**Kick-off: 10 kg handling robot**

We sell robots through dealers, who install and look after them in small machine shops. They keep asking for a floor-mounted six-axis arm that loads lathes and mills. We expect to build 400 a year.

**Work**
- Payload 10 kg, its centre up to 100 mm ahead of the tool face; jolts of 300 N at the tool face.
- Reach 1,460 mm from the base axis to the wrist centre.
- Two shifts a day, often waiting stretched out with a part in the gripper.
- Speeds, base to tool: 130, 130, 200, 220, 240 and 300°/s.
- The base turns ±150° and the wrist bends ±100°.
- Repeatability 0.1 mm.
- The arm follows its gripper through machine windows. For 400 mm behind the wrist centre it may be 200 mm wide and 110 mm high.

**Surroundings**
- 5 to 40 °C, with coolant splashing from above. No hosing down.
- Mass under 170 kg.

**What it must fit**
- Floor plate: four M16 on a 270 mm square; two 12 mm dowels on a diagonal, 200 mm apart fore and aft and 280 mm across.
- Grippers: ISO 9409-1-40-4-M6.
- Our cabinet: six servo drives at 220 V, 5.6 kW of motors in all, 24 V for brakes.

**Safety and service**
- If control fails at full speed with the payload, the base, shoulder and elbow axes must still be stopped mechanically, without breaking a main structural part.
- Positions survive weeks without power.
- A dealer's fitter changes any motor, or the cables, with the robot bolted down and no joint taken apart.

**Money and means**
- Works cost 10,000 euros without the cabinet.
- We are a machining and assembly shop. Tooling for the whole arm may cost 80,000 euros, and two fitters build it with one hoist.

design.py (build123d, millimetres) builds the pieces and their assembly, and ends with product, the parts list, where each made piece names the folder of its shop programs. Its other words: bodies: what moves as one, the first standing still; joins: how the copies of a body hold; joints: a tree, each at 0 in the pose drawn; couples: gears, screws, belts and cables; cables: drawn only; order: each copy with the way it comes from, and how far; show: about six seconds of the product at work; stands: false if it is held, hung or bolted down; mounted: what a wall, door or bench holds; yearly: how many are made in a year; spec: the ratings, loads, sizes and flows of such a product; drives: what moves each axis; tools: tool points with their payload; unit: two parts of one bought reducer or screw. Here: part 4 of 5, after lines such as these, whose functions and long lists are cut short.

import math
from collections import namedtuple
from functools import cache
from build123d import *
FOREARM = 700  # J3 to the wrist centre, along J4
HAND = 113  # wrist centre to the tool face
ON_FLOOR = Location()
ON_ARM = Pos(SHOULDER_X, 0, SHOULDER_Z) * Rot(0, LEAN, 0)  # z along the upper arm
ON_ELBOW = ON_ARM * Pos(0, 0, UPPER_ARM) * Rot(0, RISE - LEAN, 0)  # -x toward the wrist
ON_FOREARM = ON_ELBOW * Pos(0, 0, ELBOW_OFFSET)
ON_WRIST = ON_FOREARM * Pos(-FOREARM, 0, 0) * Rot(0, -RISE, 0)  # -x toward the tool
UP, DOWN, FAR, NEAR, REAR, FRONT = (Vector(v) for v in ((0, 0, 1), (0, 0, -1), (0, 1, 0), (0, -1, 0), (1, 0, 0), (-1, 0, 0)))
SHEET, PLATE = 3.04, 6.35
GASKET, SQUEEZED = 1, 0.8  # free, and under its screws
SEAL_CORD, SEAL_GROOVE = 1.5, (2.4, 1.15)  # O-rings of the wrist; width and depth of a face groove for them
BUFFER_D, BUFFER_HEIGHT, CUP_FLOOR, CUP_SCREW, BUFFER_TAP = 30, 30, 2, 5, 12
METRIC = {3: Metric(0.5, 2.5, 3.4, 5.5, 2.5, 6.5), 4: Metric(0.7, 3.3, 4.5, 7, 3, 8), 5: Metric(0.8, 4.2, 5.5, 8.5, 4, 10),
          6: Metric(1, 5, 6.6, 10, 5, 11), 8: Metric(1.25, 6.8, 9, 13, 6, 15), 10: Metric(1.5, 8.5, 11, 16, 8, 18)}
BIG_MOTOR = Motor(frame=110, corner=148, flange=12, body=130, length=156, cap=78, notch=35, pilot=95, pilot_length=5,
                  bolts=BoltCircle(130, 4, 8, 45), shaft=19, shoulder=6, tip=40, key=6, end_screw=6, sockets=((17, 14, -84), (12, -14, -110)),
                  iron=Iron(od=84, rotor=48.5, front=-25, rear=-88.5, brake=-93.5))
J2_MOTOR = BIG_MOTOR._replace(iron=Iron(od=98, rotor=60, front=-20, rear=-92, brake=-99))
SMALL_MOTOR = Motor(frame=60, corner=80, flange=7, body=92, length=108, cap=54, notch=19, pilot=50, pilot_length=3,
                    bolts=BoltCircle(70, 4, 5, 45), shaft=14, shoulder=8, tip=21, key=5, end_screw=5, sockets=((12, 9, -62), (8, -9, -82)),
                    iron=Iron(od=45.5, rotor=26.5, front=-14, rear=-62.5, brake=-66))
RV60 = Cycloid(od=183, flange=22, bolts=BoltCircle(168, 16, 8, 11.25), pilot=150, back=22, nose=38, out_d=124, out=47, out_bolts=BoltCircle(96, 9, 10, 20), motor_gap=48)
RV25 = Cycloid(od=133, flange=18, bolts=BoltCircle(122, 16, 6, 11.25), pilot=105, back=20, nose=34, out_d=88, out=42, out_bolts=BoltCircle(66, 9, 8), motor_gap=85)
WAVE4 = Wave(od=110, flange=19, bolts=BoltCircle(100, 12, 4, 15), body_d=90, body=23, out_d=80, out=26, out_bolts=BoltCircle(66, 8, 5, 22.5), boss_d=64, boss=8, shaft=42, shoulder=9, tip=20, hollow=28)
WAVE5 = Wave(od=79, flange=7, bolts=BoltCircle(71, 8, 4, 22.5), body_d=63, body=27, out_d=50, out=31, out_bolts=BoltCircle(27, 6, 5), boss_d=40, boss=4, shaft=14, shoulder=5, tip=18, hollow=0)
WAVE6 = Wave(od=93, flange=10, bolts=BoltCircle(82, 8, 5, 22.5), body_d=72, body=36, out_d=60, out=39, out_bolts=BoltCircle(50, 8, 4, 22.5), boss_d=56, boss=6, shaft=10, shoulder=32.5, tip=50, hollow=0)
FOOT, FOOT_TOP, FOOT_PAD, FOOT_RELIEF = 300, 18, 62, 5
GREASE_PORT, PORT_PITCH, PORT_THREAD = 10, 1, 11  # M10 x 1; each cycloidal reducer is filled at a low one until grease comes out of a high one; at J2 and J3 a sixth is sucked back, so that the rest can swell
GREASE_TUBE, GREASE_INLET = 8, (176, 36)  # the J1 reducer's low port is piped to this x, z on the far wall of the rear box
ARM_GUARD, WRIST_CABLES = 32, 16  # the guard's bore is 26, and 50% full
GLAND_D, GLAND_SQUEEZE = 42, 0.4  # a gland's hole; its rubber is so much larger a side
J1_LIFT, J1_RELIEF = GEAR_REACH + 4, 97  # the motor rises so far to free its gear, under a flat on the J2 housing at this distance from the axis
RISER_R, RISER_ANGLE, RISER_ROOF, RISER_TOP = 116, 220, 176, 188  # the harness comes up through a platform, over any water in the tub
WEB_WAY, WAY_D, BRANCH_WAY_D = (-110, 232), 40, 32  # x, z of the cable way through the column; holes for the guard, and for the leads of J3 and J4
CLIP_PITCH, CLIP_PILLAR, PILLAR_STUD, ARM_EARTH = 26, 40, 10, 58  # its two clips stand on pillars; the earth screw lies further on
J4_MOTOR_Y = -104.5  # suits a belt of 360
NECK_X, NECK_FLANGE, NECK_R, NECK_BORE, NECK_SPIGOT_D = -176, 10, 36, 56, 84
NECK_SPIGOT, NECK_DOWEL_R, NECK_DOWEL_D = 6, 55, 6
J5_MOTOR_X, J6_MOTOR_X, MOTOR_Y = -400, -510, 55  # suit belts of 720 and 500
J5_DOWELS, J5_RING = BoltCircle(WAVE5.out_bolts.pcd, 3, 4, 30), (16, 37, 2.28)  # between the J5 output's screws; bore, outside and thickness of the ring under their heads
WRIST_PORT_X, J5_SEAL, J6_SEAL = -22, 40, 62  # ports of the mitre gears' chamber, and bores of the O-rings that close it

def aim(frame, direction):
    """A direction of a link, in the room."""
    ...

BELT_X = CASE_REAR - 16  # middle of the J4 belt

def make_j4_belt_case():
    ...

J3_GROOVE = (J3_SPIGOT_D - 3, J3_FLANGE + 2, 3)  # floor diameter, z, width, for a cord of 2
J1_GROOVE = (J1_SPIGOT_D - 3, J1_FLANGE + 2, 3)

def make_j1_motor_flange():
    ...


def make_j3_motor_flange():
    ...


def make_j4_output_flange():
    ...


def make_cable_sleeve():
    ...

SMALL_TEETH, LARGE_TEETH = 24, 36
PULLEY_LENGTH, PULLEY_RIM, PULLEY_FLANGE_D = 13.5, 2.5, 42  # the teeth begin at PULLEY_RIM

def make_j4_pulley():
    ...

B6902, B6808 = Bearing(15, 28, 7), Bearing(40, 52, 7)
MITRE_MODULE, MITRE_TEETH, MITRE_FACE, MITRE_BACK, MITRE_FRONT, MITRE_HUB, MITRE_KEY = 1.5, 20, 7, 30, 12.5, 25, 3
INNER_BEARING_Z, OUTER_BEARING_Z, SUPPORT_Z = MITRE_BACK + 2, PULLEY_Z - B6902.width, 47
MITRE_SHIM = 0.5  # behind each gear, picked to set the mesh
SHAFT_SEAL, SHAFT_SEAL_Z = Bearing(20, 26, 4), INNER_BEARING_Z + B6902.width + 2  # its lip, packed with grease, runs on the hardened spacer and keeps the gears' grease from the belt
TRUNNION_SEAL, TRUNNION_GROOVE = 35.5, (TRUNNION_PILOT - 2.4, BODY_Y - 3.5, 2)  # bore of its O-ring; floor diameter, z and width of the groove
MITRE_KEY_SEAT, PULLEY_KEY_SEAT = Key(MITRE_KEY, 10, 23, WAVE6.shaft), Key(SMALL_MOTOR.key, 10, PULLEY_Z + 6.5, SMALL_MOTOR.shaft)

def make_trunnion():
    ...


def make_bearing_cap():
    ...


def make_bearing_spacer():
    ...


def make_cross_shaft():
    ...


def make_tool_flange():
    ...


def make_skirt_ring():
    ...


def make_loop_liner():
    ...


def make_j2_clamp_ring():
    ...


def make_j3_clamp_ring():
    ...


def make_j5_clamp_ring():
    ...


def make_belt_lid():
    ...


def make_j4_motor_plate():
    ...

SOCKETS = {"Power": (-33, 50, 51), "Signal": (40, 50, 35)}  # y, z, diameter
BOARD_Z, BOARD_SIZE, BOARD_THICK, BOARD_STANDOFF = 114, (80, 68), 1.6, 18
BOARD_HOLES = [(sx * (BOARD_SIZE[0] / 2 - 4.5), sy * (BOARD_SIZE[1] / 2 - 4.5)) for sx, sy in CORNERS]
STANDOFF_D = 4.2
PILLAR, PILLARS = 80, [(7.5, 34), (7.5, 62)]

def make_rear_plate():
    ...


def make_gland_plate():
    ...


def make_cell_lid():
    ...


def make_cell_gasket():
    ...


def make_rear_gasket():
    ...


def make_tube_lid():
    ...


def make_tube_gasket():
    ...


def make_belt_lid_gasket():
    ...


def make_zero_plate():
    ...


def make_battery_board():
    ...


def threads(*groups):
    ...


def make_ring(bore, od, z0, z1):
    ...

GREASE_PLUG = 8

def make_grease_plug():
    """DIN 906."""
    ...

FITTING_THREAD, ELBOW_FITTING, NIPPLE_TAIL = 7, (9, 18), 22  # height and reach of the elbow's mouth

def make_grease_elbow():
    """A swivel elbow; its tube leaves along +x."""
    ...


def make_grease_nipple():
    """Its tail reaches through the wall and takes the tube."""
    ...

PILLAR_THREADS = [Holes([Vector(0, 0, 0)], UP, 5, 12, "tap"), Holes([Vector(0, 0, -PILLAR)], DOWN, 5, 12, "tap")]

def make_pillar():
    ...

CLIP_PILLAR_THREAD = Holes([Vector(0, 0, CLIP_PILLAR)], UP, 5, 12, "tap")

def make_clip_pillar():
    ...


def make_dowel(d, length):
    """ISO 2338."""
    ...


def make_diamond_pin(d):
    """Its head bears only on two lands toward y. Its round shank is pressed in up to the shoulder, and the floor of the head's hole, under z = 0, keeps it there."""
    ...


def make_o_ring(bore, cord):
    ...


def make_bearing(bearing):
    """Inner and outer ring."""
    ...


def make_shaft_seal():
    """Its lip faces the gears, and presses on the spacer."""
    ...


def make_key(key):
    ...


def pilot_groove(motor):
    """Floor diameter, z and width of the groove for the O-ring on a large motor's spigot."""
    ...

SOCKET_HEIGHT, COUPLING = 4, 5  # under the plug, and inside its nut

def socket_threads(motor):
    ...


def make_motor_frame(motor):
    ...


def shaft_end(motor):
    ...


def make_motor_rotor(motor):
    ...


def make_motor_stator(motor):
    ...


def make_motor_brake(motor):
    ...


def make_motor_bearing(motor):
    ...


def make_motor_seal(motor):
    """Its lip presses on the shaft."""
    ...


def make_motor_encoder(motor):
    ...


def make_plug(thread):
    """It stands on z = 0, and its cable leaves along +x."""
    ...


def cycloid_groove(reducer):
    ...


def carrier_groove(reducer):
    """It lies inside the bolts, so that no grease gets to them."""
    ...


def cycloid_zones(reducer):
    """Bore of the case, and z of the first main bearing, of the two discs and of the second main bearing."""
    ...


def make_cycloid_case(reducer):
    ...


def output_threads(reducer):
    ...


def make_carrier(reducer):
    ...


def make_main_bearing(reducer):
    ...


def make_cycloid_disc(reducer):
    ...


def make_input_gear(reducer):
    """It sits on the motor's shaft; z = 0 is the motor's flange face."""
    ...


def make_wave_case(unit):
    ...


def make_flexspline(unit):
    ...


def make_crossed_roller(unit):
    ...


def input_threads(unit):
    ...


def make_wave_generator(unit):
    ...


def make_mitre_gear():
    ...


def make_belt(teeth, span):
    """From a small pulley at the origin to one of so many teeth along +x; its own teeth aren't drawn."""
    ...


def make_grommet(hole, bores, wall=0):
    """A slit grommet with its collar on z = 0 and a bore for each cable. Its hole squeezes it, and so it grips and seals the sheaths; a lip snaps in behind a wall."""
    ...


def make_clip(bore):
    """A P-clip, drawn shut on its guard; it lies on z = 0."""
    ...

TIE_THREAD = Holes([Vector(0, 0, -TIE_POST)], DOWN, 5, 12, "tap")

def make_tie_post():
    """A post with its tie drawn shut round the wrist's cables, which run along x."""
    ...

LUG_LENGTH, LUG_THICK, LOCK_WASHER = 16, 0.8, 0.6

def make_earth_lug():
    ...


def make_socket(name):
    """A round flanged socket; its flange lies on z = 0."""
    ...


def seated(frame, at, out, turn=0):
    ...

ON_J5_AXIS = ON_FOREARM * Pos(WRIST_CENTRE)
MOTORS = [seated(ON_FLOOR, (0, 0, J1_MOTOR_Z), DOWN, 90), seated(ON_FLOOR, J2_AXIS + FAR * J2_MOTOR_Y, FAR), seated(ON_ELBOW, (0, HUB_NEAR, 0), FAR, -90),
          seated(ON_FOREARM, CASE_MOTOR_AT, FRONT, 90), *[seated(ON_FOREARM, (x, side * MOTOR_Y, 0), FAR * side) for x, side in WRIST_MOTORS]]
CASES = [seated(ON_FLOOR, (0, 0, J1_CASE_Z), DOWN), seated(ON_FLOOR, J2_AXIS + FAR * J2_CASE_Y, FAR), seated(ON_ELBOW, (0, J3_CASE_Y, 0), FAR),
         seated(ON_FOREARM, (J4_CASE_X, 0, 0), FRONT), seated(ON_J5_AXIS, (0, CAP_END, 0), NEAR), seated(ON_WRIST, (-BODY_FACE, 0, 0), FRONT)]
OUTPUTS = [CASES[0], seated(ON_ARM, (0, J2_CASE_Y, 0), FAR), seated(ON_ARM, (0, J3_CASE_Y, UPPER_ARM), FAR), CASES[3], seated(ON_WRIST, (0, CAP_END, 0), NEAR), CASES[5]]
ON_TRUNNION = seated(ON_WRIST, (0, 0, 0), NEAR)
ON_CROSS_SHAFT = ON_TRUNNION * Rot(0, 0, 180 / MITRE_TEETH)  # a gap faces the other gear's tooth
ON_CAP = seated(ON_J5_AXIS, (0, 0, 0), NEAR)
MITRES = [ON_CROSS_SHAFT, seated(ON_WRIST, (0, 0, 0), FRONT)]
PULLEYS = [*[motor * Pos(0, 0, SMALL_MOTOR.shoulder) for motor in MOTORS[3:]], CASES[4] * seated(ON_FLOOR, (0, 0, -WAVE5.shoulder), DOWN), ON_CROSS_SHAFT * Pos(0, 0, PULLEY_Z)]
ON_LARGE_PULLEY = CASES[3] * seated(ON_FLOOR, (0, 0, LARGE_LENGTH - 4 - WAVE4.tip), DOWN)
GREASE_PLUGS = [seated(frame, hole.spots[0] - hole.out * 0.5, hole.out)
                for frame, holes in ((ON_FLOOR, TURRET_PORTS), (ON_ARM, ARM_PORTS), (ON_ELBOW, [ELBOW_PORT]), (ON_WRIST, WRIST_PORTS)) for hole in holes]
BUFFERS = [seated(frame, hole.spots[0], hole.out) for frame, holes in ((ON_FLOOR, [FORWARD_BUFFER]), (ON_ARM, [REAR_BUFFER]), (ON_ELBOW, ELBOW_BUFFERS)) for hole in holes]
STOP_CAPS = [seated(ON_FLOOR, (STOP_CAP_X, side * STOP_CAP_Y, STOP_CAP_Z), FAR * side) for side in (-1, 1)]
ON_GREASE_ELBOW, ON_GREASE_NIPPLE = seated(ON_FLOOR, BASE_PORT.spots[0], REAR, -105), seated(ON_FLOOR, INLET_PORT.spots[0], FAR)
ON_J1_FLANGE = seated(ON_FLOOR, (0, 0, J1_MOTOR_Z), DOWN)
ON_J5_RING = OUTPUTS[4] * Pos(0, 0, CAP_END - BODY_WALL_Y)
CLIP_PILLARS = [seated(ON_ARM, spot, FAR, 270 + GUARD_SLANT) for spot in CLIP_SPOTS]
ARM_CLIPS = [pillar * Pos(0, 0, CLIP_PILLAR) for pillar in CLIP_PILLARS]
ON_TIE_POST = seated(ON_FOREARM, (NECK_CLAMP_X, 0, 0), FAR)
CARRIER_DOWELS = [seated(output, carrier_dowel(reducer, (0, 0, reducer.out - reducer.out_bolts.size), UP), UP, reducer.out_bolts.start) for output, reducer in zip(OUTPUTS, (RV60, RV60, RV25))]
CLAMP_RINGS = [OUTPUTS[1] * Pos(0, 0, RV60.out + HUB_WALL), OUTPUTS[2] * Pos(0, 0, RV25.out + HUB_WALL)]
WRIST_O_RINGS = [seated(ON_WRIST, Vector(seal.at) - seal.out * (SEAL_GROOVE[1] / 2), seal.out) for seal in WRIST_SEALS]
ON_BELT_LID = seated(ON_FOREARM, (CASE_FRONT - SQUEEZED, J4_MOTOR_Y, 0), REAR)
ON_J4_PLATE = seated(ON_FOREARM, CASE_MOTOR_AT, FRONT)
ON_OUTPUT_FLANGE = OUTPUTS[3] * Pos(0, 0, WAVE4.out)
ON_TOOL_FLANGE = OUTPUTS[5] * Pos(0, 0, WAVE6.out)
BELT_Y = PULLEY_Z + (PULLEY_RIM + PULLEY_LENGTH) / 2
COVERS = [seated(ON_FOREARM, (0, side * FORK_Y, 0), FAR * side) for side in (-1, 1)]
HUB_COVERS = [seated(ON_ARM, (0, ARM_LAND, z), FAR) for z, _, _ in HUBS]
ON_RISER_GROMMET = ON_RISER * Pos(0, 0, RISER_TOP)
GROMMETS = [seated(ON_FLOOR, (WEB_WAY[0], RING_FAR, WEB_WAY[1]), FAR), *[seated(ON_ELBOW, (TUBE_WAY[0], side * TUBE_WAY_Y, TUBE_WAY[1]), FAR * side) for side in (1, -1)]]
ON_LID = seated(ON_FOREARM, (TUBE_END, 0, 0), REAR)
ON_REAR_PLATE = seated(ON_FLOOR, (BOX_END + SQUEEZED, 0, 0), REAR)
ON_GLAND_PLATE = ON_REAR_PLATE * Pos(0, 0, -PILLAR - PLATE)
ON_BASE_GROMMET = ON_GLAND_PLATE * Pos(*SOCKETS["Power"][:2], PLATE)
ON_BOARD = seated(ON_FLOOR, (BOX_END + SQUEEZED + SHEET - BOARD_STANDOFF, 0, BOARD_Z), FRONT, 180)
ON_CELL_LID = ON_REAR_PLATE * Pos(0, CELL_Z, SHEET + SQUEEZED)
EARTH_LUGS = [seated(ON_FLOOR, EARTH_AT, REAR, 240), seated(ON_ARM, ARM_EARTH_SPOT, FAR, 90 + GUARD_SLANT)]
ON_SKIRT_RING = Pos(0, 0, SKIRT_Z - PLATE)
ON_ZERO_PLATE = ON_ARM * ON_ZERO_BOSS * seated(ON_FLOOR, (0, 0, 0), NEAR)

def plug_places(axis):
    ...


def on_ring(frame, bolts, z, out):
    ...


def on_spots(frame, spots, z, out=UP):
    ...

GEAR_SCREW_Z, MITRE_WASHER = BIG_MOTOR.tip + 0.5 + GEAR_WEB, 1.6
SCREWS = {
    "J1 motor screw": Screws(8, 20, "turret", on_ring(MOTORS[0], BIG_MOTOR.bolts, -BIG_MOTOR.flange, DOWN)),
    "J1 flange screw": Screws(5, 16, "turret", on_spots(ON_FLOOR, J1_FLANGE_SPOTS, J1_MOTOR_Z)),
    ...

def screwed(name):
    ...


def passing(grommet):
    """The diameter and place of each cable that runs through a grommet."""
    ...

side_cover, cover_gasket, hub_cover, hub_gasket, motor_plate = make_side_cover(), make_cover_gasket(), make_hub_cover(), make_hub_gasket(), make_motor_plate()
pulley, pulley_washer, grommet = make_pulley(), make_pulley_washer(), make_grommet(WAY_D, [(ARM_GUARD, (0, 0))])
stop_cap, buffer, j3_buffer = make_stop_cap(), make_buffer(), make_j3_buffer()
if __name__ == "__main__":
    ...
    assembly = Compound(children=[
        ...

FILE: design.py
        *[place * cover_gasket for place in COVERS],  # Cover gasket
        ON_SKIRT_RING * make_skirt_ring(),  # Skirt ring-1
        *[place * stop_cap for place in STOP_CAPS],  # Stop cap
        *[place * buffer for place in BUFFERS[:2]],  # Buffer
        *[place * j3_buffer for place in BUFFERS[2:]],  # J3 buffer
        ON_J1_FLANGE * make_j1_motor_flange(),  # J1 motor flange-1
        ON_GLAND_PLATE * make_gland_plate(),  # Gland plate-1
        Pos(0, 0, FOOT_TOP) * make_loop_liner(),  # Loop liner-1
        ON_CELL_LID * make_cell_lid(),  # Cell lid-1
        ON_CELL_LID * Pos(0, 0, -SQUEEZED) * make_cell_gasket(),  # Cell gasket-1
        CLAMP_RINGS[0] * make_j2_clamp_ring(),  # J2 clamp ring-1
        CLAMP_RINGS[1] * make_j3_clamp_ring(),  # J3 clamp ring-1
        ON_J5_RING * make_j5_clamp_ring(),  # J5 clamp ring-1
        ON_BELT_LID * make_belt_lid(),  # Belt lid-1
        ON_BELT_LID * Pos(0, 0, SHEET + SQUEEZED - GASKET) * make_belt_lid_gasket(),  # Belt lid gasket-1
        ON_REAR_PLATE * make_rear_plate(),  # Rear plate-1
        ON_REAR_PLATE * Pos(0, 0, -SQUEEZED) * make_rear_gasket(),  # Rear gasket-1
        ON_BOARD * make_battery_board(),  # Battery board-1
        *[place * Pos(0, 0, SQUEEZED) * hub_cover for place in HUB_COVERS],  # Hub cover
        *[place * hub_gasket for place in HUB_COVERS],  # Hub gasket
        ON_ZERO_PLATE * make_zero_plate(),  # Zero plate-1
        MOTORS[2] * make_j3_motor_flange(),  # J3 motor flange-1
        ON_LID * Pos(0, 0, SQUEEZED) * make_tube_lid(),  # Tube lid-1
        ON_LID * make_tube_gasket(),  # Tube gasket-1
        ON_FOREARM * make_j4_belt_case(),  # J4 belt case-1
        ON_J4_PLATE * make_j4_motor_plate(),  # J4 motor plate-1
        ON_LARGE_PULLEY * make_j4_pulley(),  # J4 pulley-1
        ON_OUTPUT_FLANGE * make_j4_output_flange(),  # J4 output flange-1
        ON_OUTPUT_FLANGE * make_cable_sleeve(),  # Cable sleeve-1
        *[place * motor_plate for place in MOTORS[4:]],  # Motor plate
        *[place * pulley for place in PULLEYS],  # Pulley
        *[place * Pos(0, 0, PULLEY_LENGTH) * pulley_washer for place in PULLEYS],  # Pulley washer
        ON_TRUNNION * make_trunnion(),  # Trunnion-1
        ON_CAP * make_bearing_cap(),  # Bearing cap-1
        ON_CROSS_SHAFT * make_cross_shaft(),  # Cross shaft-1
        ON_CROSS_SHAFT * make_bearing_spacer(),  # Bearing spacer-1
        ON_TOOL_FLANGE * make_tool_flange(),  # Tool flange-1
        *[place * make_motor_frame(BIG_MOTOR) for place in MOTORS[0:3:2]],  # Large motor frame
        *[place * make_motor_stator(BIG_MOTOR) for place in MOTORS[0:3:2]],  # Large motor stator
        *[place * make_motor_rotor(BIG_MOTOR) for place in MOTORS[0:3:2]],  # Large motor rotor
        *[place * make_motor_brake(BIG_MOTOR) for place in MOTORS[0:3:2]],  # Large motor brake
        *[place * make_motor_encoder(BIG_MOTOR) for place in MOTORS[0:3:2]],  # Large motor encoder
        *[place * Pos(0, 0, z) * make_motor_bearing(BIG_MOTOR) for place in MOTORS[0:3:2] for z in (-BIG_MOTOR.flange, -BIG_MOTOR.body)],  # Large motor bearing
        *[place * make_motor_seal(BIG_MOTOR) for place in MOTORS[0:3:2]],  # Large motor seal
        *[place * Pos(0, 0, pilot_groove(BIG_MOTOR)[1] + 1) * make_o_ring(pilot_groove(BIG_MOTOR)[0], 1.5) for place in MOTORS[0:3:2]],  # Large motor O-ring
        *[place * make_motor_frame(J2_MOTOR) for place in MOTORS[1:2]],  # J2 motor frame
        *[place * make_motor_stator(J2_MOTOR) for place in MOTORS[1:2]],  # J2 motor stator
        *[place * make_motor_rotor(J2_MOTOR) for place in MOTORS[1:2]],  # J2 motor rotor
        *[place * make_motor_brake(J2_MOTOR) for place in MOTORS[1:2]],  # J2 motor brake
        *[place * make_motor_encoder(J2_MOTOR) for place in MOTORS[1:2]],  # J2 motor encoder
        *[place * Pos(0, 0, z) * make_motor_bearing(J2_MOTOR) for place in MOTORS[1:2] for z in (-J2_MOTOR.flange, -J2_MOTOR.body)],  # J2 motor bearing
        *[place * make_motor_seal(J2_MOTOR) for place in MOTORS[1:2]],  # J2 motor seal
        *[place * Pos(0, 0, pilot_groove(J2_MOTOR)[1] + 1) * make_o_ring(pilot_groove(J2_MOTOR)[0], 1.5) for place in MOTORS[1:2]],  # J2 motor O-ring
        *[place * make_motor_frame(SMALL_MOTOR) for place in MOTORS[3:4]],  # J4 motor frame
        *[place * make_motor_stator(SMALL_MOTOR) for place in MOTORS[3:4]],  # J4 motor stator
        *[place * make_motor_rotor(SMALL_MOTOR) for place in MOTORS[3:4]],  # J4 motor rotor
        *[place * make_motor_brake(SMALL_MOTOR) for place in MOTORS[3:4]],  # J4 motor brake
        *[place * make_motor_encoder(SMALL_MOTOR) for place in MOTORS[3:4]],  # J4 motor encoder
        *[place * Pos(0, 0, z) * make_motor_bearing(SMALL_MOTOR) for place in MOTORS[3:4] for z in (-SMALL_MOTOR.flange, -SMALL_MOTOR.body)],  # J4 motor bearing
        *[place * make_motor_seal(SMALL_MOTOR) for place in MOTORS[3:4]],  # J4 motor seal
        *[place * make_motor_frame(SMALL_MOTOR) for place in MOTORS[4:]],  # Wrist motor frame
        *[place * make_motor_stator(SMALL_MOTOR) for place in MOTORS[4:]],  # Wrist motor stator
        *[place * make_motor_rotor(SMALL_MOTOR) for place in MOTORS[4:]],  # Wrist motor rotor
        *[place * make_motor_brake(SMALL_MOTOR) for place in MOTORS[4:]],  # Wrist motor brake
        *[place * make_motor_encoder(SMALL_MOTOR) for place in MOTORS[4:]],  # Wrist motor encoder
        *[place * Pos(0, 0, z) * make_motor_bearing(SMALL_MOTOR) for place in MOTORS[4:] for z in (-SMALL_MOTOR.flange, -SMALL_MOTOR.body)],  # Wrist motor bearing
        *[place * make_motor_seal(SMALL_MOTOR) for place in MOTORS[4:]],  # Wrist motor seal
        *[plug_places(axis)[0] * make_plug(BIG_MOTOR.sockets[0][0]) for axis in range(3)],  # Large power plug
        *[plug_places(axis)[1] * make_plug(BIG_MOTOR.sockets[1][0]) for axis in range(3)],  # Large encoder plug
        *[plug_places(axis)[0] * make_plug(SMALL_MOTOR.sockets[0][0]) for axis in range(3, 6)],  # Small power plug
        *[plug_places(axis)[1] * make_plug(SMALL_MOTOR.sockets[1][0]) for axis in range(3, 6)],  # Small encoder plug
        *[place * make_cycloid_case(RV60) for place in CASES[:2]],  # Main reducer case
        *[place * make_carrier(RV60) for place in OUTPUTS[:2]],  # Main reducer carrier
        *[place * make_input_gear(RV60) for place in MOTORS[:2]],  # Main reducer input gear
        *[place * Pos(0, 0, z) * make_main_bearing(RV60) for place in CASES[:2] for z in cycloid_zones(RV60)[1::3]],  # Main reducer main bearing
        *[place * Pos(0, 0, z) * make_cycloid_disc(RV60) for place in OUTPUTS[:2] for z in cycloid_zones(RV60)[2:4]],  # Main reducer cycloid disc
        *[place * Pos(0, 0, cycloid_groove(RV60)[1] + 1.3) * make_o_ring(cycloid_groove(RV60)[0], 2) for place in CASES[:2]],  # Main reducer case O-ring
        *[place * Pos(0, 0, RV60.out - 0.6) * make_o_ring(carrier_groove(RV60) - 2, 2) for place in OUTPUTS[:2]],  # Main reducer carrier O-ring
        *[place * make_cycloid_case(RV25) for place in CASES[2:3]],  # J3 reducer case
        *[place * make_carrier(RV25) for place in OUTPUTS[2:3]],  # J3 reducer carrier
        *[place * make_input_gear(RV25) for place in MOTORS[2:3]],  # J3 reducer input gear
        *[place * Pos(0, 0, z) * make_main_bearing(RV25) for place in CASES[2:3] for z in cycloid_zones(RV25)[1::3]],  # J3 reducer main bearing
        *[place * Pos(0, 0, z) * make_cycloid_disc(RV25) for place in OUTPUTS[2:3] for z in cycloid_zones(RV25)[2:4]],  # J3 reducer cycloid disc
        *[place * Pos(0, 0, cycloid_groove(RV25)[1] + 1.3) * make_o_ring(cycloid_groove(RV25)[0], 2) for place in CASES[2:3]],  # J3 reducer case O-ring
        *[place * Pos(0, 0, RV25.out - 0.6) * make_o_ring(carrier_groove(RV25) - 2, 2) for place in OUTPUTS[2:3]],  # J3 reducer carrier O-ring
        CASES[3] * make_wave_case(WAVE4),  # J4 circular spline-1

        OUTPUTS[3] * make_flexspline(WAVE4),  # J4 flexspline-1
        CASES[3] * make_wave_generator(WAVE4),  # J4 wave generator-1
        CASES[3] * make_crossed_roller(WAVE4),  # J4 crossed roller bearing-1
        CASES[4] * make_wave_case(WAVE5),  # J5 circular spline-1
        OUTPUTS[4] * make_flexspline(WAVE5),  # J5 flexspline-1
        CASES[4] * make_wave_generator(WAVE5),  # J5 wave generator-1
        CASES[4] * make_crossed_roller(WAVE5),  # J5 crossed roller bearing-1
        CASES[5] * make_wave_case(WAVE6),  # J6 circular spline-1
        OUTPUTS[5] * make_flexspline(WAVE6),  # J6 flexspline-1
        CASES[5] * make_wave_generator(WAVE6),  # J6 wave generator-1
        CASES[5] * make_crossed_roller(WAVE6),  # J6 crossed roller bearing-1
        MOTORS[2] * Pos(0, 0, J3_GROOVE[1] + J3_GROOVE[2] / 2) * make_o_ring(J3_GROOVE[0], 2),  # Flange O-ring-1
        ON_J1_FLANGE * Pos(0, 0, J1_GROOVE[1] + J1_GROOVE[2] / 2) * make_o_ring(J1_GROOVE[0], 2),  # J1 flange O-ring-1
        seated(ON_FOREARM, (BELT_X, J4_MOTOR_Y, 0), REAR) * make_belt(LARGE_TEETH, -J4_MOTOR_Y),  # J4 belt-1
        seated(ON_J5_AXIS, (0, BELT_Y, 0), FAR) * make_belt(SMALL_TEETH, FOREARM + J5_MOTOR_X),  # J5 belt-1
        seated(ON_J5_AXIS, (0, -BELT_Y, 0), NEAR) * make_belt(SMALL_TEETH, FOREARM + J6_MOTOR_X),  # J6 belt-1
        *[place * make_mitre_gear() for place in MITRES],  # Mitre gear
        *[place * make_ring(4.3, 12, MITRE_FRONT - MITRE_WASHER, MITRE_FRONT) for place in MITRES],  # Mitre washer
        *[place * make_ring(WAVE6.shaft + 0.1, 16, MITRE_BACK, MITRE_BACK + MITRE_SHIM) for place in MITRES],  # Mitre shim
        ON_TRUNNION * Pos(0, 0, SHAFT_SEAL_Z) * make_shaft_seal(),  # Shaft seal-1
        ON_TRUNNION * Pos(0, 0, TRUNNION_GROOVE[1] + TRUNNION_GROOVE[2] / 2) * make_o_ring(TRUNNION_SEAL, SEAL_CORD),  # Trunnion O-ring-1
        WRIST_O_RINGS[0] * make_o_ring(J5_SEAL, SEAL_CORD),  # J5 O-ring-1
        WRIST_O_RINGS[1] * make_o_ring(J6_SEAL, SEAL_CORD),  # J6 O-ring-1
        *[place * make_key(MITRE_KEY_SEAT) for place in MITRES],  # Mitre key
        ON_CROSS_SHAFT * make_key(PULLEY_KEY_SEAT),  # Pulley key-1
        *[ON_TRUNNION * Pos(0, 0, z) * make_bearing(B6902)[0] for z in (INNER_BEARING_Z, OUTER_BEARING_Z)],  # Shaft bearing inner ring
        *[ON_TRUNNION * Pos(0, 0, z) * make_bearing(B6902)[1] for z in (INNER_BEARING_Z, OUTER_BEARING_Z)],  # Shaft bearing outer ring
        ON_TRUNNION * Pos(0, 0, SUPPORT_Z) * make_bearing(B6808)[0],  # Support bearing inner ring-1
        ON_TRUNNION * Pos(0, 0, SUPPORT_Z) * make_bearing(B6808)[1],  # Support bearing outer ring-1
        seated(ON_FOREARM, (NECK_X + 6, 0, NECK_DOWEL_R), FRONT) * make_dowel(NECK_DOWEL_D, 10),  # Neck dowel-1
        *[place * make_diamond_pin(RV60.out_bolts.size) for place in CARRIER_DOWELS[:2]],  # Main carrier dowel
        CARRIER_DOWELS[2] * make_dowel(RV25.out_bolts.size, 2 * RV25.out_bolts.size),  # J3 carrier dowel-1
        *[place * make_dowel(J5_DOWELS.size, 10) for place in on_ring(OUTPUTS[4], J5_DOWELS, WAVE5.out - 5.2, UP)],  # J5 dowel
        ON_BASE_GROMMET * make_grommet(GLAND_D, passing(ON_BASE_GROMMET), PLATE),  # Base grommet-1
        ON_RISER_GROMMET * make_grommet(GLAND_D, passing(ON_RISER_GROMMET), RISER_TOP - RISER_ROOF),  # Riser grommet-1
        *[place * grommet for place in GROMMETS[:2]],  # Guard grommet
        GROMMETS[2] * make_grommet(BRANCH_WAY_D, passing(GROMMETS[2])),  # Elbow grommet-1
        *[place * make_pillar() for place in on_spots(ON_REAR_PLATE, PILLARS, 0)],  # Pillar
        *[place * make_clip_pillar() for place in CLIP_PILLARS],  # Clip pillar
        *[place * make_clip(ARM_GUARD) for place in ARM_CLIPS],  # Arm cable clip
        ON_TIE_POST * make_tie_post(),  # Tie post-1
        ON_REAR_PLATE * Pos(*SOCKETS["Power"][:2], SHEET) * make_socket("Power"),  # Power socket-1
        ON_REAR_PLATE * Pos(*SOCKETS["Signal"][:2], SHEET) * make_socket("Signal"),  # Signal socket-1
        *[place * make_ring(3, STANDOFF_D, 0, BOARD_STANDOFF) for place in on_spots(ON_BOARD, BOARD_HOLES, -BOARD_STANDOFF)],  # Standoff
        *[place * make_grease_plug() for place in GREASE_PLUGS],  # Grease plug
        *[place * make_earth_lug() for place in EARTH_LUGS],  # Earth lug
        *[place * make_ring(5.3, 10, LUG_THICK, LUG_THICK + LOCK_WASHER) for place in EARTH_LUGS],  # Earth washer
        ON_GREASE_ELBOW * make_grease_elbow(),  # Grease elbow-1
        ON_GREASE_NIPPLE * make_grease_nipple(),  # Grease nipple-1
        *screwed("J1 motor screw"),  # J1 motor screw
        *screwed("J2 motor screw"),  # J2 motor screw
        *screwed("J3 motor screw"),  # J3 motor screw
        *screwed("J4 motor screw"),  # J4 motor screw
        *screwed("J5 motor screw"),  # J5 motor screw
        *screwed("J6 motor screw"),  # J6 motor screw
        *screwed("J1 gear screw"),  # J1 gear screw
        *screwed("J2 gear screw"),  # J2 gear screw
        *screwed("J3 gear screw"),  # J3 gear screw
        *screwed("J1 case screw"),  # J1 case screw
        *screwed("J2 case screw"),  # J2 case screw
        *screwed("J3 case screw"),  # J3 case screw
        *screwed("J4 case screw"),  # J4 case screw
        *screwed("J5 case screw"),  # J5 case screw
        *screwed("J6 case screw"),  # J6 case screw
        *screwed("J1 output screw"),  # J1 output screw
        *screwed("J2 output screw"),  # J2 output screw
        *screwed("J3 output screw"),  # J3 output screw
        *screwed("J4 output screw"),  # J4 output screw
        *screwed("J5 output screw"),  # J5 output screw
        *screwed("J6 output screw"),  # J6 output screw
        *screwed("Skirt screw"),  # Skirt screw
        *screwed("J1 flange screw"),  # J1 flange screw
        *screwed("Stop cap screw"),  # Stop cap screw
        *screwed("Buffer screw"),  # Buffer screw
        *screwed("Pillar screw"),  # Pillar screw
        *screwed("Gland plate screw"),  # Gland plate screw
        *screwed("Arm clip screw"),  # Arm clip screw
        *screwed("Tie post screw"),  # Tie post screw
        *screwed("Belt lid screw"),  # Belt lid screw
        *screwed("Cell lid screw"),  # Cell lid screw
        *screwed("Arm earth screw"),  # Arm earth screw
        *screwed("Zero plate screw"),  # Zero plate screw
        *screwed("Hub cover screw"),  # Hub cover screw
        *screwed("Motor flange screw"),  # Motor flange screw
        *screwed("Belt case screw"),  # Belt case screw
        *screwed("Lid screw"),  # Lid screw
        *screwed("Boss screw"),  # Boss screw
        *screwed("J4 pulley screw"),  # J4 pulley screw
        *screwed("Neck screw"),  # Neck screw
        *screwed("J4 plate screw"),  # J4 plate screw
        *screwed("J5 plate screw"),  # J5 plate screw
        *screwed("J6 plate screw"),  # J6 plate screw
        *screwed("Cap screw"),  # Cap screw
        *screwed("Near cover screw"),  # Near cover screw
        *screwed("Far cover screw"),  # Far cover screw
        *screwed("Trunnion screw"),  # Trunnion screw
        *screwed("Pulley screw"),  # Pulley screw
        *screwed("Mitre screw"),  # Mitre screw
        *screwed("Rear plate screw"),  # Rear plate screw
        *screwed("Socket screw"),  # Socket screw
        *screwed("Earth screw"),  # Earth screw
        *screwed("Board screw"),  # Board screw
    ])


# ================================================================ the product
WHITE, BLACK, STEEL = "#f0f0ee paint", "black paint", "steel"


def made(name, material, finish):
    return {name: {"folder": name.lower().replace(" ", "_"), "material": material, "finish": finish}}


def unit(prefix, bought, parts):
    """The parts of one bought unit: name, grams, material, finish and its threads."""
    return {f"{prefix} {name}": {"bought": bought, "grams": grams, "material": material, "finish": finish, **({"threads": taps[0]} if taps else {})}
            for name, grams, material, finish, *taps in parts}


def motor_unit(prefix, bought, motor, frame, stator, rotor, brake, encoder, bearing):
    return unit(prefix, bought, [("frame", frame, "aluminium", BLACK, socket_threads(motor)), ("stator", stator, "steel", "copper"), ("rotor", rotor, "steel", STEEL, threads(shaft_end(motor))), ("brake", brake, "steel", STEEL),
                                 ("encoder", encoder, "plastic", "black plastic"), ("bearing", bearing, "steel", STEEL), ("seal", 5, "rubber NBR", "black rubber"),
                                 *([("O-ring", 1, "rubber NBR", "black rubber")] if motor is not SMALL_MOTOR else [])])


def cycloid_unit(prefix, bought, reducer, case, carrier, gear, bearing, discs):
    return unit(prefix, bought, [("case", case, "steel", "blackened steel"), ("carrier", carrier, "steel", STEEL, threads(output_threads(reducer))), ("input gear", gear, "steel", STEEL), ("main bearing", bearing, "steel", STEEL),
                                 ("cycloid disc", discs, "steel", STEEL), ("case O-ring", 2, "rubber NBR", "black rubber"), ("carrier O-ring", 1, "rubber NBR", "black rubber")])


def wave_unit(prefix, bought, reducer, case, output, generator, bearing):
    return unit(prefix, bought, [("circular spline", case, "steel", "blackened steel"), ("flexspline", output, "steel", "blackened steel", threads(output_threads(reducer))),
                                 ("wave generator", generator, "steel", STEEL, threads(input_threads(reducer))), ("crossed roller bearing", bearing, "steel", STEEL)])


def copies(name, *numbers):
    return [f"{name}-{number}" for number in numbers or range(1, len(SCREWS[name].places) + 1)]


MOTOR_NAMES = [("Large motor", 1), ("J2 motor", 1), ("Large motor", 2), ("J4 motor", 1), ("Wrist motor", 1), ("Wrist motor", 2)]
REDUCER_NAMES = [("Main reducer", 1), ("Main reducer", 2), ("J3 reducer", 1), ("J4", 1), ("J5", 1), ("J6", 1)]


def motor_parts(axis):
    """The copies of a motor that stand still, and its rotor."""
    name, k = MOTOR_NAMES[axis]
    fixed = [f"{name} {part}-{k}" for part in ("frame", "stator", "brake", "encoder", "seal") + ("O-ring",) * (axis < 3)]
    return fixed + copies(f"{name} bearing", 2 * k - 1, 2 * k), [f"{name} rotor-{k}"]


def reducer_parts(axis):
    """The copies of a reducer's case, of its output and of its input."""
    name, k = REDUCER_NAMES[axis]
    if axis >= 3:
        return [f"{name} circular spline-1", f"{name} crossed roller bearing-1"], [f"{name} flexspline-1"], [f"{name} wave generator-1"]
    return ([f"{name} case-{k}", f"{name} case O-ring-{k}", *copies(f"{name} main bearing", 2 * k - 1, 2 * k)],
            [f"{name} carrier-{k}", f"{name} carrier O-ring-{k}", *copies(f"{name} cycloid disc", 2 * k - 1, 2 * k)], [f"{name} input gear-{k}"])


STATOR, ROTOR = zip(*map(motor_parts, range(6)))
CASE, OUTPUT, INPUT = zip(*map(reducer_parts, range(6)))
PLUG_SIZES = {"Large power plug": (BIG_MOTOR.sockets[0], "7 poles, 250 V 23 A", 20), "Large encoder plug": (BIG_MOTOR.sockets[1], "A-coded, 8 poles, screened, 30 V 2 A", 8),
              "Small power plug": (SMALL_MOTOR.sockets[0], "M-coded, 6 poles, 250 V 8 A", 8), "Small encoder plug": (SMALL_MOTOR.sockets[1], "A-coded, 6 poles, screened, 30 V 1.5 A", 4)}
PLUGS = [[f"{'Large' if axis < 3 else 'Small'} {kind} plug-{axis % 3 + 1}" for kind in ("power", "encoder")] for axis in range(6)]


def pulley_set(k):
    return [f"Pulley-{k}", f"Pulley washer-{k}", f"Pulley screw-{k}"]


def mitre_set(k):
    return [f"Mitre shim-{k}", f"Mitre key-{k}", f"Mitre gear-{k}", f"Mitre washer-{k}", f"Mitre screw-{k}"]


BODIES = {
    "base": ["Base-1", *OUTPUT[0], "Main carrier dowel-1", *copies("Stop cap", 1, 2), "Rear plate-1", "Rear gasket-1", "Cell lid-1", "Cell gasket-1", "Battery board-1", "Power socket-1", "Signal socket-1", "Earth lug-1",
             "Earth washer-1", "Grease elbow-1", "Grease nipple-1", *copies("Standoff", 1, 2, 3, 4), "Loop liner-1", "Gland plate-1", "Base grommet-1", *copies("Pillar", 1, 2)],
    "turret": ["Turret-1", *STATOR[0], *STATOR[1], *CASE[0], *CASE[1], *PLUGS[0], *PLUGS[1], "J1 motor flange-1", "J1 flange O-ring-1", "Skirt ring-1", "Buffer-1", "Buffer screw-1", "Riser grommet-1", "Guard grommet-1",
               *copies("Grease plug", 1, 2, 3)],
    "upper arm": ["Upper arm-1", *OUTPUT[1], *OUTPUT[2], "Main carrier dowel-2", "J3 carrier dowel-1", "J2 clamp ring-1", "J3 clamp ring-1", *copies("Hub cover", 1, 2), *copies("Hub gasket", 1, 2), *copies("Arm cable clip", 1, 2), "Earth lug-2",
                  *copies("Clip pillar", 1, 2), "Earth washer-2", "Zero plate-1", "Buffer-2", "Buffer screw-2", *copies("Grease plug", 4, 5)],
    "elbow": ["Elbow housing-1", *STATOR[2], *STATOR[3], *CASE[2], *CASE[3], *PLUGS[2], *PLUGS[3], "J3 motor flange-1", "Flange O-ring-1", "J4 belt case-1", "Belt lid-1", "Belt lid gasket-1", "J4 belt-1", "Tube lid-1", "Tube gasket-1",
              "Guard grommet-2", "Elbow grommet-1", "J4 motor plate-1", *copies("J3 buffer", 1, 2), *copies("Buffer screw", 3, 4), "Grease plug-6"],
    "forearm": ["Forearm-1", *OUTPUT[3], *STATOR[4], *STATOR[5], *CASE[4], *PLUGS[4], *PLUGS[5], "J4 output flange-1", "Cable sleeve-1", "Tie post-1", "Neck dowel-1", "Motor plate-1", "Motor plate-2",
                "J5 belt-1", "J6 belt-1", "Bearing cap-1", "Support bearing outer ring-1", "Side cover-1", "Side cover-2", "Cover gasket-1", "Cover gasket-2"],
    "wrist": ["Wrist body-1", *OUTPUT[4], *CASE[5], "Trunnion-1", "Support bearing inner ring-1", *copies("Shaft bearing outer ring", 1, 2), "Shaft seal-1", "Trunnion O-ring-1", "J5 O-ring-1", "J6 O-ring-1",
              "J5 clamp ring-1", *copies("J5 dowel", 1, 2, 3), *copies("Grease plug", 7, 8)],
    "flange": ["Tool flange-1", *OUTPUT[5]],
    **{f"J{axis + 1} rotor": [*ROTOR[axis], *INPUT[axis]] for axis in range(3)},
    **{f"J{axis + 1} rotor": [*ROTOR[axis], *pulley_set(axis - 2)] for axis in range(3, 6)},
    "J4 input": [*INPUT[3], "J4 pulley-1"],
    "J5 input": [*INPUT[4], *pulley_set(4)],
    "J6 input": [*INPUT[5], *mitre_set(2)],
    "cross shaft": ["Cross shaft-1", *mitre_set(1), *pulley_set(5), "Pulley key-1", "Bearing spacer-1", *copies("Shaft bearing inner ring", 1, 2)],
}


def hinge(name, on, moves, frame, axis=UP, limits=None):
    return {"name": name, "type": "hinge", "on": on, "moves": moves, "at": list(frame.position), "axis": list(aim(frame, axis)), **({"range": list(limits)} if limits else {})}


def put(names, frame=None, way=UP, travel=60):
    step = {"put": [names] if isinstance(names, str) else names}
    return {**step, "from": list(aim(frame, way)), "travel": travel} if frame else step


def thread_in(names, frame, *moves):
    return {"put": names, "path": [list(aim(frame, move)) for move in moves]}


def screw_in(name, *numbers, travel=3):
    screws = SCREWS[name]
    return put(copies(name, *numbers), screws.places[numbers[0] - 1 if numbers else 0], UP, screws.length + travel)


def reducer_in(axis, way=UP):
    return put(CASE[axis] + OUTPUT[axis] + (INPUT[axis] if axis >= 3 else []), CASES[axis], way, 110)


def geared_motor(axis, *more):
    """A large motor goes in and comes out with the reducer's input gear on its shaft."""
    return group(f"J{axis + 1} motor", put(STATOR[axis] + ROTOR[axis]), put(INPUT[axis], MOTORS[axis], UP, 45), screw_in(f"J{axis + 1} gear screw", travel=60), *more)


def plated_motor(axis, plate):
    return put(STATOR[axis] + ROTOR[axis]), put(plate, MOTORS[axis], UP, 30), screw_in(f"J{axis + 1} motor screw"), pulley_on(axis - 2), plugs_in(axis)


def plugs_in(axis):
    return put(PLUGS[axis], MOTORS[axis], REAR, 8)


def pulley_on(k):
    return put(f"Pulley-{k}", PULLEYS[k - 1], UP, 25)


def washer_on(k):
    return put(f"Pulley washer-{k}", PULLEYS[k - 1], UP, 15), screw_in("Pulley screw", k)


def mitre_on(k):
    return [put(f"Mitre shim-{k}", MITRES[k - 1], DOWN, 30), thread_in([f"Mitre key-{k}"], MITRES[k - 1], REAR * 4, DOWN * 25), put(f"Mitre gear-{k}", MITRES[k - 1], DOWN, 30),
            put(f"Mitre washer-{k}", MITRES[k - 1], DOWN, 15), screw_in("Mitre screw", k)]


def buffer_on(name, k):
    return put(name, BUFFERS[k - 1], UP, 15), screw_in("Buffer screw", k, travel=BUFFER_HEIGHT)


def group(name, *steps):
    return {"group": name, "steps": list(steps)}


# Motors, board and covers go on after the links, and so come off with the arm standing.
# The harness is cut and crimped on the bench, and goes in after them, with the rear plate; so it is changed too, with the robot bolted down and no joint split.
# J1 is turned to 140 degrees, which brings the riser to the rear opening: the leads are fed up through it by hand, and the loop is pushed along the trough.
# The leads go on through the column, the guard and the elbow; then the slit grommets are closed round them, and the plug shells are fitted.
# The wrist's cables pass through the J4 belt, as in any hollow wrist, and are drawn back out of the neck to change it.
ORDER = [
    group("turret", put("Turret-1"), reducer_in(0), screw_in("J1 case screw"), *buffer_on("Buffer-1", 1), put("Skirt ring-1", ON_FLOOR, DOWN), screw_in("Skirt screw")),
    group("elbow", put("Elbow housing-1"),
          group("motor flange", put("J3 motor flange-1"), put("Flange O-ring-1", MOTORS[2], UP, 15)),
          put("@motor flange", MOTORS[2], DOWN), screw_in("Motor flange screw"), reducer_in(2), screw_in("J3 case screw"),
          # the belt goes in through its slot, and the reducer's pulley slides into it
          put("J4 belt-1", ON_ELBOW, NEAR, 120),
          group("J4 reducer", put(CASE[3] + OUTPUT[3] + INPUT[3]), put("J4 pulley-1", ON_LARGE_PULLEY, UP, 25), screw_in("J4 pulley screw")),
          put("@J4 reducer", CASES[3]), screw_in("J4 case screw"),
          group("J4 flange", put("J4 output flange-1"), put("Neck dowel-1", ON_OUTPUT_FLANGE, UP, 15)),
          put("@J4 flange", ON_OUTPUT_FLANGE), screw_in("J4 output screw"), put("Cable sleeve-1", ON_OUTPUT_FLANGE, UP, 90),
          *buffer_on("J3 buffer-1", 3), *buffer_on("J3 buffer-2", 4), screw_in("Boss screw")),
    group("forearm", put("Forearm-1"), thread_in(["Tie post-1"], ON_FOREARM, FAR * 2, REAR * 140), screw_in("Tie post screw"),
          group("wrist", put("Wrist body-1"), put(copies("J5 dowel", 1, 2, 3), ON_WRIST, FAR, 15), put("J5 O-ring-1", WRIST_O_RINGS[0], UP, 10), put("J6 O-ring-1", WRIST_O_RINGS[1], UP, 10)),
          put("@wrist", ON_WRIST, FRONT, 110), reducer_in(4, DOWN), screw_in("J5 case screw"), put("J5 clamp ring-1", ON_J5_RING, UP, 100), screw_in("J5 output screw"),
          group("cross drive", put("Trunnion-1"), put("Trunnion O-ring-1", ON_TRUNNION, DOWN, 10), put("Shaft seal-1", ON_TRUNNION, DOWN, 30),
                put(["Shaft bearing inner ring-1", "Shaft bearing outer ring-1"], ON_TRUNNION, DOWN, 25), put("Bearing spacer-1", ON_TRUNNION, UP, 35),
                put(["Shaft bearing inner ring-2", "Shaft bearing outer ring-2"], ON_TRUNNION, UP, 25), put("Cross shaft-1", ON_TRUNNION, DOWN, 70),
                put("Pulley key-1", ON_CROSS_SHAFT, REAR, 15), *mitre_on(1)),
          put("@cross drive", ON_TRUNNION, UP, 80), screw_in("Trunnion screw"),
          put(["Support bearing inner ring-1", "Support bearing outer ring-1"], ON_TRUNNION, UP, 40), put("Bearing cap-1", ON_CAP, UP, 40), screw_in("Cap screw"),
          group("J6 reducer", put(CASE[5] + OUTPUT[5] + INPUT[5]), *mitre_on(2)),
          put("@J6 reducer", CASES[5], UP, 70), screw_in("J6 case screw"), put("Tool flange-1", ON_TOOL_FLANGE, UP, 20), screw_in("J6 output screw")),
    group("upper arm", put("Upper arm-1"), put(["Main carrier dowel-2", "J3 carrier dowel-1"], ON_ARM, NEAR, 30), *buffer_on("Buffer-2", 2), put("Zero plate-1", ON_ARM, NEAR, 20), screw_in("Zero plate screw")),
    group("rear plate", put("Rear plate-1"), put(copies("Standoff", 1, 2, 3, 4), ON_REAR_PLATE, UP, 25), put("Battery board-1", ON_BOARD, UP, 20), screw_in("Board screw"),
          put(["Power socket-1", "Signal socket-1"], ON_REAR_PLATE, UP, 30), screw_in("Socket screw"), put(copies("Pillar", 1, 2), ON_REAR_PLATE, DOWN, 20), screw_in("Pillar screw"),
          group("gland", put("Gland plate-1"), put("Base grommet-1", ON_BASE_GROMMET, UP, 15)), put("@gland", ON_REAR_PLATE, DOWN, 20), screw_in("Gland plate screw")),
    put("Base-1"), *[step for k, cup in enumerate(STOP_CAPS, 1) for step in (put(f"Stop cap-{k}", cup, UP, 90), screw_in("Stop cap screw", k, travel=90))],
    put("Loop liner-1", ON_FLOOR, UP, 140), put("Grease elbow-1", ON_GREASE_ELBOW, UP, 200), put("Grease nipple-1", ON_GREASE_NIPPLE, UP, 30),
    put("Main carrier dowel-1", ON_FLOOR, UP, 30), put("@turret", ON_FLOOR, UP, 80), screw_in("J1 output screw"),
    reducer_in(1), screw_in("J2 case screw"), put("@upper arm", ON_ARM, FAR), put("J2 clamp ring-1", ON_ARM, FAR), screw_in("J2 output screw"),
    put("@elbow", ON_ARM, NEAR), put("J3 clamp ring-1", ON_ARM, FAR), screw_in("J3 output screw"), put("@forearm", ON_FOREARM, FRONT),
    *[thread_in(copies("Neck screw", *numbers), ON_FOREARM, FRONT * 23, side * 40) for side, numbers in ((DOWN, (1, 2, 5, 6)), (UP, (3, 4, 7, 8)))],
    # the J1 motor is bolted to its flange on the bench; it goes down behind the J2 housing, aslant under it, and straight into mesh
    group("J1 flange", put("J1 motor flange-1"), put("J1 flange O-ring-1", ON_J1_FLANGE, UP, 15)),
    geared_motor(0, put("@J1 flange", ON_J1_FLANGE), screw_in("J1 motor screw")), thread_in(["@J1 motor"], ON_FLOOR, UP * J1_LIFT, REAR * 100 + UP * 50, UP * 240),
    screw_in("J1 flange screw", travel=360),
    *[step for axis in (1, 2) for step in (geared_motor(axis), put(f"@J{axis + 1} motor", MOTORS[axis], DOWN, 110), screw_in(f"J{axis + 1} motor screw"))],
    # the J4 motor's pulley slides into the belt; tension and mesh are checked through the window, and the washer goes on from there
    # sealing compound goes on the belt case's face to the elbow and on both faces of the motor's plate; the belt is tensioned before it sets
    put("J4 belt case-1", ON_ELBOW, NEAR, 70), screw_in("Belt case screw"),
    group("J4 motor", *plated_motor(3, "J4 motor plate-1")), put("@J4 motor", MOTORS[3], DOWN, 30), screw_in("J4 plate screw"),
    put("Pulley washer-1", PULLEYS[0], UP, 45), screw_in("Pulley screw", 1, travel=35), put("Belt lid gasket-1", ON_BELT_LID, DOWN, 15), put("Belt lid-1", ON_BELT_LID, DOWN, 15), screw_in("Belt lid screw"),
    *[step for axis in (4, 5) for step in (
        group(f"J{axis + 1} motor", *plated_motor(axis, f"Motor plate-{axis - 3}")), put(f"@J{axis + 1} motor", MOTORS[axis], UP, 130), screw_in(f"J{axis + 1} plate screw"),
        pulley_on(axis), put(f"J{axis + 1} belt-1", MOTORS[axis], UP, 20), *washer_on(axis - 2), *washer_on(axis))],
    # the cycloidal reducers are filled with Molywhite RE00, J3 from its centre with the forearm hanging, so that its vent is on top, and a sixth is sucked back from J2 and J3 before their vents are plugged; the mitre gears' chamber with 40 cm3 of Harmonic Grease SK-1A
    *[put(f"Grease plug-{k}", place, UP, 200) for k, place in enumerate(GREASE_PLUGS, 1)], put(copies("Hub gasket", 1, 2), ON_ARM, FAR, 20), put(copies("Hub cover", 1, 2), ON_ARM, FAR, 20), screw_in("Hub cover screw"),
    put("Rear gasket-1", ON_FLOOR, REAR, 20), put("Earth lug-1", EARTH_LUGS[0]), put("Earth washer-1", EARTH_LUGS[0]), screw_in("Earth screw", travel=60),
    put("@rear plate", ON_FLOOR, REAR, 110), screw_in("Rear plate screw"), thread_in(["Riser grommet-1"], ON_FLOOR, UP * 30, NEAR * 4.6, REAR * 30, UP * 100),
    *[put(name, place, UP, 15) for name, place in zip(("Guard grommet-1", "Guard grommet-2", "Elbow grommet-1"), GROMMETS)],
    put(copies("Clip pillar", 1, 2), ON_ARM, FAR, 20), put([*copies("Arm cable clip", 1, 2), "Earth lug-2"], ON_ARM, FAR, 20), screw_in("Arm clip screw"), put("Earth washer-2", ON_ARM, FAR, 20), screw_in("Arm earth screw"),
    thread_in(PLUGS[0], ON_FLOOR, NEAR * 8, UP * 300), plugs_in(1), plugs_in(2),
    put("Tube gasket-1", ON_LID, UP, 20), put("Tube lid-1", ON_LID, UP, 20), screw_in("Lid screw"),
    *[step for k, side in ((1, "Near"), (2, "Far")) for step in (put(f"Cover gasket-{k}", COVERS[k - 1], UP, 30), put(f"Side cover-{k}", COVERS[k - 1], UP, 30), screw_in(f"{side} cover screw"))],
    put("Cell gasket-1", ON_FLOOR, REAR, 20), put("Cell lid-1", ON_FLOOR, REAR, 20), screw_in("Cell lid screw"),
]

PLATED = [f"{name} screw" for name in ("Skirt", "Zero plate", "Hub cover", "Lid", "Boss", "Neck", "Near cover", "Far cover", "Rear plate", "Cell lid", "Earth", "Arm earth", "Arm clip", "Pillar", "Stop cap")]
RATIOS = [121, 121, 81, 50, 80, 50]
DRIVES = [(490, 1450, 149), (600, 1500, 149), (245, 612, 222), (51, 127, 250), (29, 56, 270), (22, 66, 337)]  # rated, peak, speed
TOOL_POINT = list((ON_WRIST * Pos(-HAND, 0, 0)).position)

product = {
    "name": "Six-axis industrial robot arm",
    "yearly": 400,
    "pieces": {
        **made("Base", "ductile iron", WHITE), **made("Turret", "ductile iron", WHITE),
        **made("Upper arm", "aluminium A356", WHITE), **made("Elbow housing", "aluminium A356", WHITE), **made("Forearm", "aluminium A356", WHITE),
        **made("Wrist body", "aluminium A356", WHITE), **made("Side cover", "aluminium A356", WHITE),
        **made("Skirt ring", "mild steel S235", WHITE), **made("Rear plate", "mild steel S235", WHITE), **made("Hub cover", "mild steel S235", WHITE), **made("Tube lid", "mild steel S235", WHITE),
        **made("Zero plate", "mild steel S235", WHITE), **made("Motor plate", "mild steel S235", "zinc steel"), **made("Pulley washer", "mild steel S235", "zinc steel"),
        **made("Cover gasket", "rubber NBR", "light grey rubber"), **made("Rear gasket", "rubber NBR", "light grey rubber"),
        **made("Cell lid", "mild steel S235", WHITE), **made("Cell gasket", "rubber NBR", "light grey rubber"), **made("Belt lid", "mild steel S235", BLACK),
        **made("Hub gasket", "rubber NBR", "light grey rubber"), **made("Tube gasket", "rubber NBR", "light grey rubber"), **made("Belt lid gasket", "rubber NBR", "light grey rubber"),
        **made("J2 clamp ring", "mild steel S235", "zinc steel"), **made("J3 clamp ring", "mild steel S235", "zinc steel"),
        **made("Stop cap", "aluminium 6063-T6", "aluminium"), **made("Buffer", "aluminium 6063-T6", "aluminium"), **made("J3 buffer", "aluminium 6063-T6", "aluminium"),
        **made("Loop liner", "PET", "white plastic"), **made("Gland plate", "mild steel S235", "zinc steel"),
        **made("J5 clamp ring", "structural steel S355", "zinc steel"), **made("J1 motor flange", "steel C45", "blackened steel"),
        **made("J3 motor flange", "steel C45", "blackened steel"), **made("J4 output flange", "steel C45", WHITE),
        **made("Trunnion", "steel C45", STEEL), **made("Bearing cap", "steel C45", "blackened steel"), **made("Cross shaft", "steel C45", STEEL), **made("Bearing spacer", "steel C45", STEEL),
        **made("Tool flange", "steel C45", "blackened steel"), **made("Cable sleeve", "acetal (POM)", "white plastic"),
        **made("J4 motor plate", "mild steel S235", BLACK),
        **made("J4 belt case", "aluminium 6061-T6", BLACK), **made("Pulley", "aluminium 6061-T6", "aluminium"), **made("J4 pulley", "aluminium 6061-T6", "aluminium"),
        **made("Battery board", "FR4", "green plastic"),
        **motor_unit("Large motor", "AC servo motor 110 mm, 220 V 1500 W, 4.8 N m at 3000 rpm, with 24 V brake, absolute encoder and short shaft", BIG_MOTOR, 2000, 2100, 1200, 800, 200, 80),
        **motor_unit("J2 motor", "AC servo motor 110 mm, 220 V 1800 W, 6 N m at 3000 rpm, with 24 V brake, absolute encoder and short shaft", J2_MOTOR, 1500, 2600, 1900, 800, 200, 80),
        **motor_unit("J4 motor", "AC servo motor 60 mm, 220 V 400 W, 1.27 N m at 3000 rpm, with 24 V brake, absolute encoder and short shaft", SMALL_MOTOR, 420, 480, 310, 230, 70, 25),
        **motor_unit("Wrist motor", "AC servo motor 60 mm, 220 V 200 W, 0.64 N m at 3000 rpm, with 24 V brake, absolute encoder and short shaft", SMALL_MOTOR, 400, 330, 260, 200, 70, 25),
        **cycloid_unit("Main reducer", "cycloidal reducer RV-60N-121 with input gear and clocking hole", RV60, 2750, 3750, 250, 300, 900),
        **cycloid_unit("J3 reducer", "cycloidal reducer RV-25N-81 with input gear and clocking hole", RV25, 1500, 1170, 440, 190, 380),
        **wave_unit("J4", "strain wave reducer, size 25, ratio 50, hollow shaft", WAVE4, 950, 500, 420, 70),
        **wave_unit("J5", "strain wave reducer, size 17, ratio 80, input shaft, three clocking holes", WAVE5, 340, 200, 120, 50),
        **wave_unit("J6", "strain wave reducer, size 20, ratio 50, input shaft", WAVE6, 620, 240, 150, 50),
        **{name: {"bought": f"keyed angled plug M{socket[0]}, {rating}", "material": "aluminium", "finish": BLACK, "grams": grams,
                  "threads": [{"male": False, "d": socket[0], "pitch": 1, "from": [0, 0, 0], "to": [0, 0, COUPLING]}]} for name, (socket, rating, grams) in PLUG_SIZES.items()},
        "Earth lug": {"bought": "ring terminal M5 for 2.5 mm2", "material": "copper", "finish": "tin", "grams": 1},

        "Power socket": {"bought": "keyed flange socket, 250 V, 9 poles of 23 A and 28 of 13 A", "material": "aluminium", "finish": BLACK, "grams": 140},
        "Signal socket": {"bought": "keyed flange socket, 19 poles, 30 V 5 A", "material": "aluminium", "finish": BLACK, "grams": 60},
        **{f"J{k} belt": {"bought": f"toothed belt HTD {length}-5M-9", "material": "rubber CR", "finish": "black rubber", "grams": length // 28} for k, length in ((4, 360), (5, 720), (6, 500))},
        "Mitre gear": {"bought": "mitre gear, module 1.5, 20 teeth, hardened, bore 10 with keyway", "material": "steel", "finish": STEEL, "grams": 60},
        "Mitre washer": {"bought": "washer DIN 7349 M4", "material": "steel", "finish": "zinc steel", "grams": 1.2},
        "Mitre key": {"bought": "parallel key DIN 6885 A 3x3x10", "material": "steel", "finish": STEEL, "grams": 0.65},
        "Pulley key": {"bought": "parallel key DIN 6885 A 5x5x10", "material": "steel", "finish": STEEL, "grams": 2},
        "Mitre shim": {"bought": "shim DIN 988 10x16x0.5", "material": "steel", "finish": STEEL, "grams": 0.5},
        "Shaft seal": {"bought": "radial shaft seal 20x26x4", "material": "rubber NBR", "finish": "black rubber", "grams": 1},
        **{f"{name} O-ring": {"bought": f"ORING {bore:g}x{SEAL_CORD}"} for name, bore in (("Trunnion", TRUNNION_SEAL), ("J5", J5_SEAL), ("J6", J6_SEAL))},
        **unit("Shaft bearing", "ball bearing 6902-2RS C3", [("inner ring", 6, "steel", STEEL), ("outer ring", 10, "steel", STEEL)]),
        **unit("Support bearing", "ball bearing 6808-2RS", [("inner ring", 13, "steel", STEEL), ("outer ring", 20, "steel", STEEL)]),
        "Flange O-ring": {"bought": f"ORING {J3_GROOVE[0]:g}x2"}, "J1 flange O-ring": {"bought": f"ORING {J1_GROOVE[0]:g}x2"},
        "Neck dowel": {"bought": "ISO2338 6x10"}, "J3 carrier dowel": {"bought": "ISO2338 8x16"}, "J5 dowel": {"bought": "ISO2338 4x10"},
        "Main carrier dowel": {"bought": "shouldered diamond locating pin, hardened, head 10 g6 x 10, shank 8 m6 x 8", "material": "steel", "finish": STEEL, "grams": 7},
        **{f"Grease {name}": {"bought": f"{kind} M10 x 1 for tube {GREASE_TUBE} x 1", "material": "steel", "finish": "zinc steel", "grams": grams,
                              "threads": [{"male": True, "d": GREASE_PORT, "pitch": PORT_PITCH, "from": [0, 0, 0], "to": [0, 0, -FITTING_THREAD]}]}
           for name, kind, grams in (("elbow", "swivel elbow fitting", 24), ("nipple", "remote grease nipple", 12))},
        "Pillar": {"bought": f"hexagon pillar {PILLAR} long, tapped M5 at both ends", "material": "steel", "finish": "zinc steel", "grams": 50, "threads": threads(*PILLAR_THREADS)},
        "Clip pillar": {"bought": f"hexagon pillar {CLIP_PILLAR} long, stud M5 x {PILLAR_STUD}, tapped M5", "material": "steel", "finish": "zinc steel", "grams": 27,
                        "threads": [*threads(CLIP_PILLAR_THREAD), {"male": True, "d": 5, "pitch": METRIC[5].pitch, "from": [0, 0, 0], "to": [0, 0, -PILLAR_STUD]}]},
        "Earth washer": {"bought": "serrated lock washer DIN 6798 A 5.3", "material": "steel", "finish": "zinc steel", "grams": 0.3},
        "Grease plug": {"bought": "socket plug DIN 906 M10 x 1", "material": "steel", "finish": "zinc steel", "grams": 4,
                        "threads": [{"male": True, "d": GREASE_PORT, "pitch": PORT_PITCH, "from": [0, 0, 0], "to": [0, 0, -GREASE_PLUG]}]},
        **{f"{name} grommet": {"bought": f"slit strain-relief grommet for a hole of {hole}, {bores}", "material": "rubber NBR", "finish": "black rubber", "grams": grams}
           for name, hole, bores, grams in (("Base", GLAND_D, "wall 6, 13 cables", 15), ("Riser", GLAND_D, "wall 12, 13 cables", 22), ("Guard", WAY_D, f"bore {ARM_GUARD}", 10), ("Elbow", BRANCH_WAY_D, "4 cables", 12))},
        "Arm cable clip": {"bought": f"cable clamp, P-clip {ARM_GUARD} for M5", "material": "PA6", "finish": "black plastic", "grams": 3},
        "Tie post": {"bought": "cable tie post 20 high with thread M5, and its tie", "material": "PA6", "finish": "black plastic", "grams": 3, "threads": threads(TIE_THREAD)},
        "Standoff": {"bought": f"STANDOFF M3x{BOARD_STANDOFF}"},
        **{name: {"bought": f"{screws.standard} M{screws.size}x{screws.length}", **({"finish": "zinc steel"} if name in PLATED else {})} for name, screws in SCREWS.items()},
    },
    "bodies": {body: members + [copy for name, screws in SCREWS.items() if screws.body == body for copy in copies(name)] for body, members in BODIES.items()},
    "joins": [
        *[[f"Standoff-{k}", "Rear plate-1", "press"] for k in (1, 2, 3, 4)],
        *[[piece, "Turret-1", "press"] for piece in ("Riser grommet-1", "Guard grommet-1")], ["Base grommet-1", "Gland plate-1", "press"],
        *[[piece, "Wrist body-1", "press"] for piece in copies("J5 dowel", 1, 2, 3)],
        *[[piece, "Elbow housing-1", "press"] for piece in ("Guard grommet-2", "Elbow grommet-1")],
        ["Loop liner-1", "Base-1", "glue"], ["Main carrier dowel-1", "Base-1", "press"],
        *[[piece, "Upper arm-1", "press"] for piece in ("Main carrier dowel-2", "J3 carrier dowel-1")],
        ["Shaft seal-1", "Trunnion-1", "press"],
        *[[f"Shaft bearing outer ring-{k}", "Trunnion-1", "press"] for k in (1, 2)],
        *[[f"Shaft bearing inner ring-{k}", "Cross shaft-1", "press"] for k in (1, 2)],
        ["Support bearing inner ring-1", "Trunnion-1", "press"], ["Neck dowel-1", "J4 output flange-1", "press"],
    ],
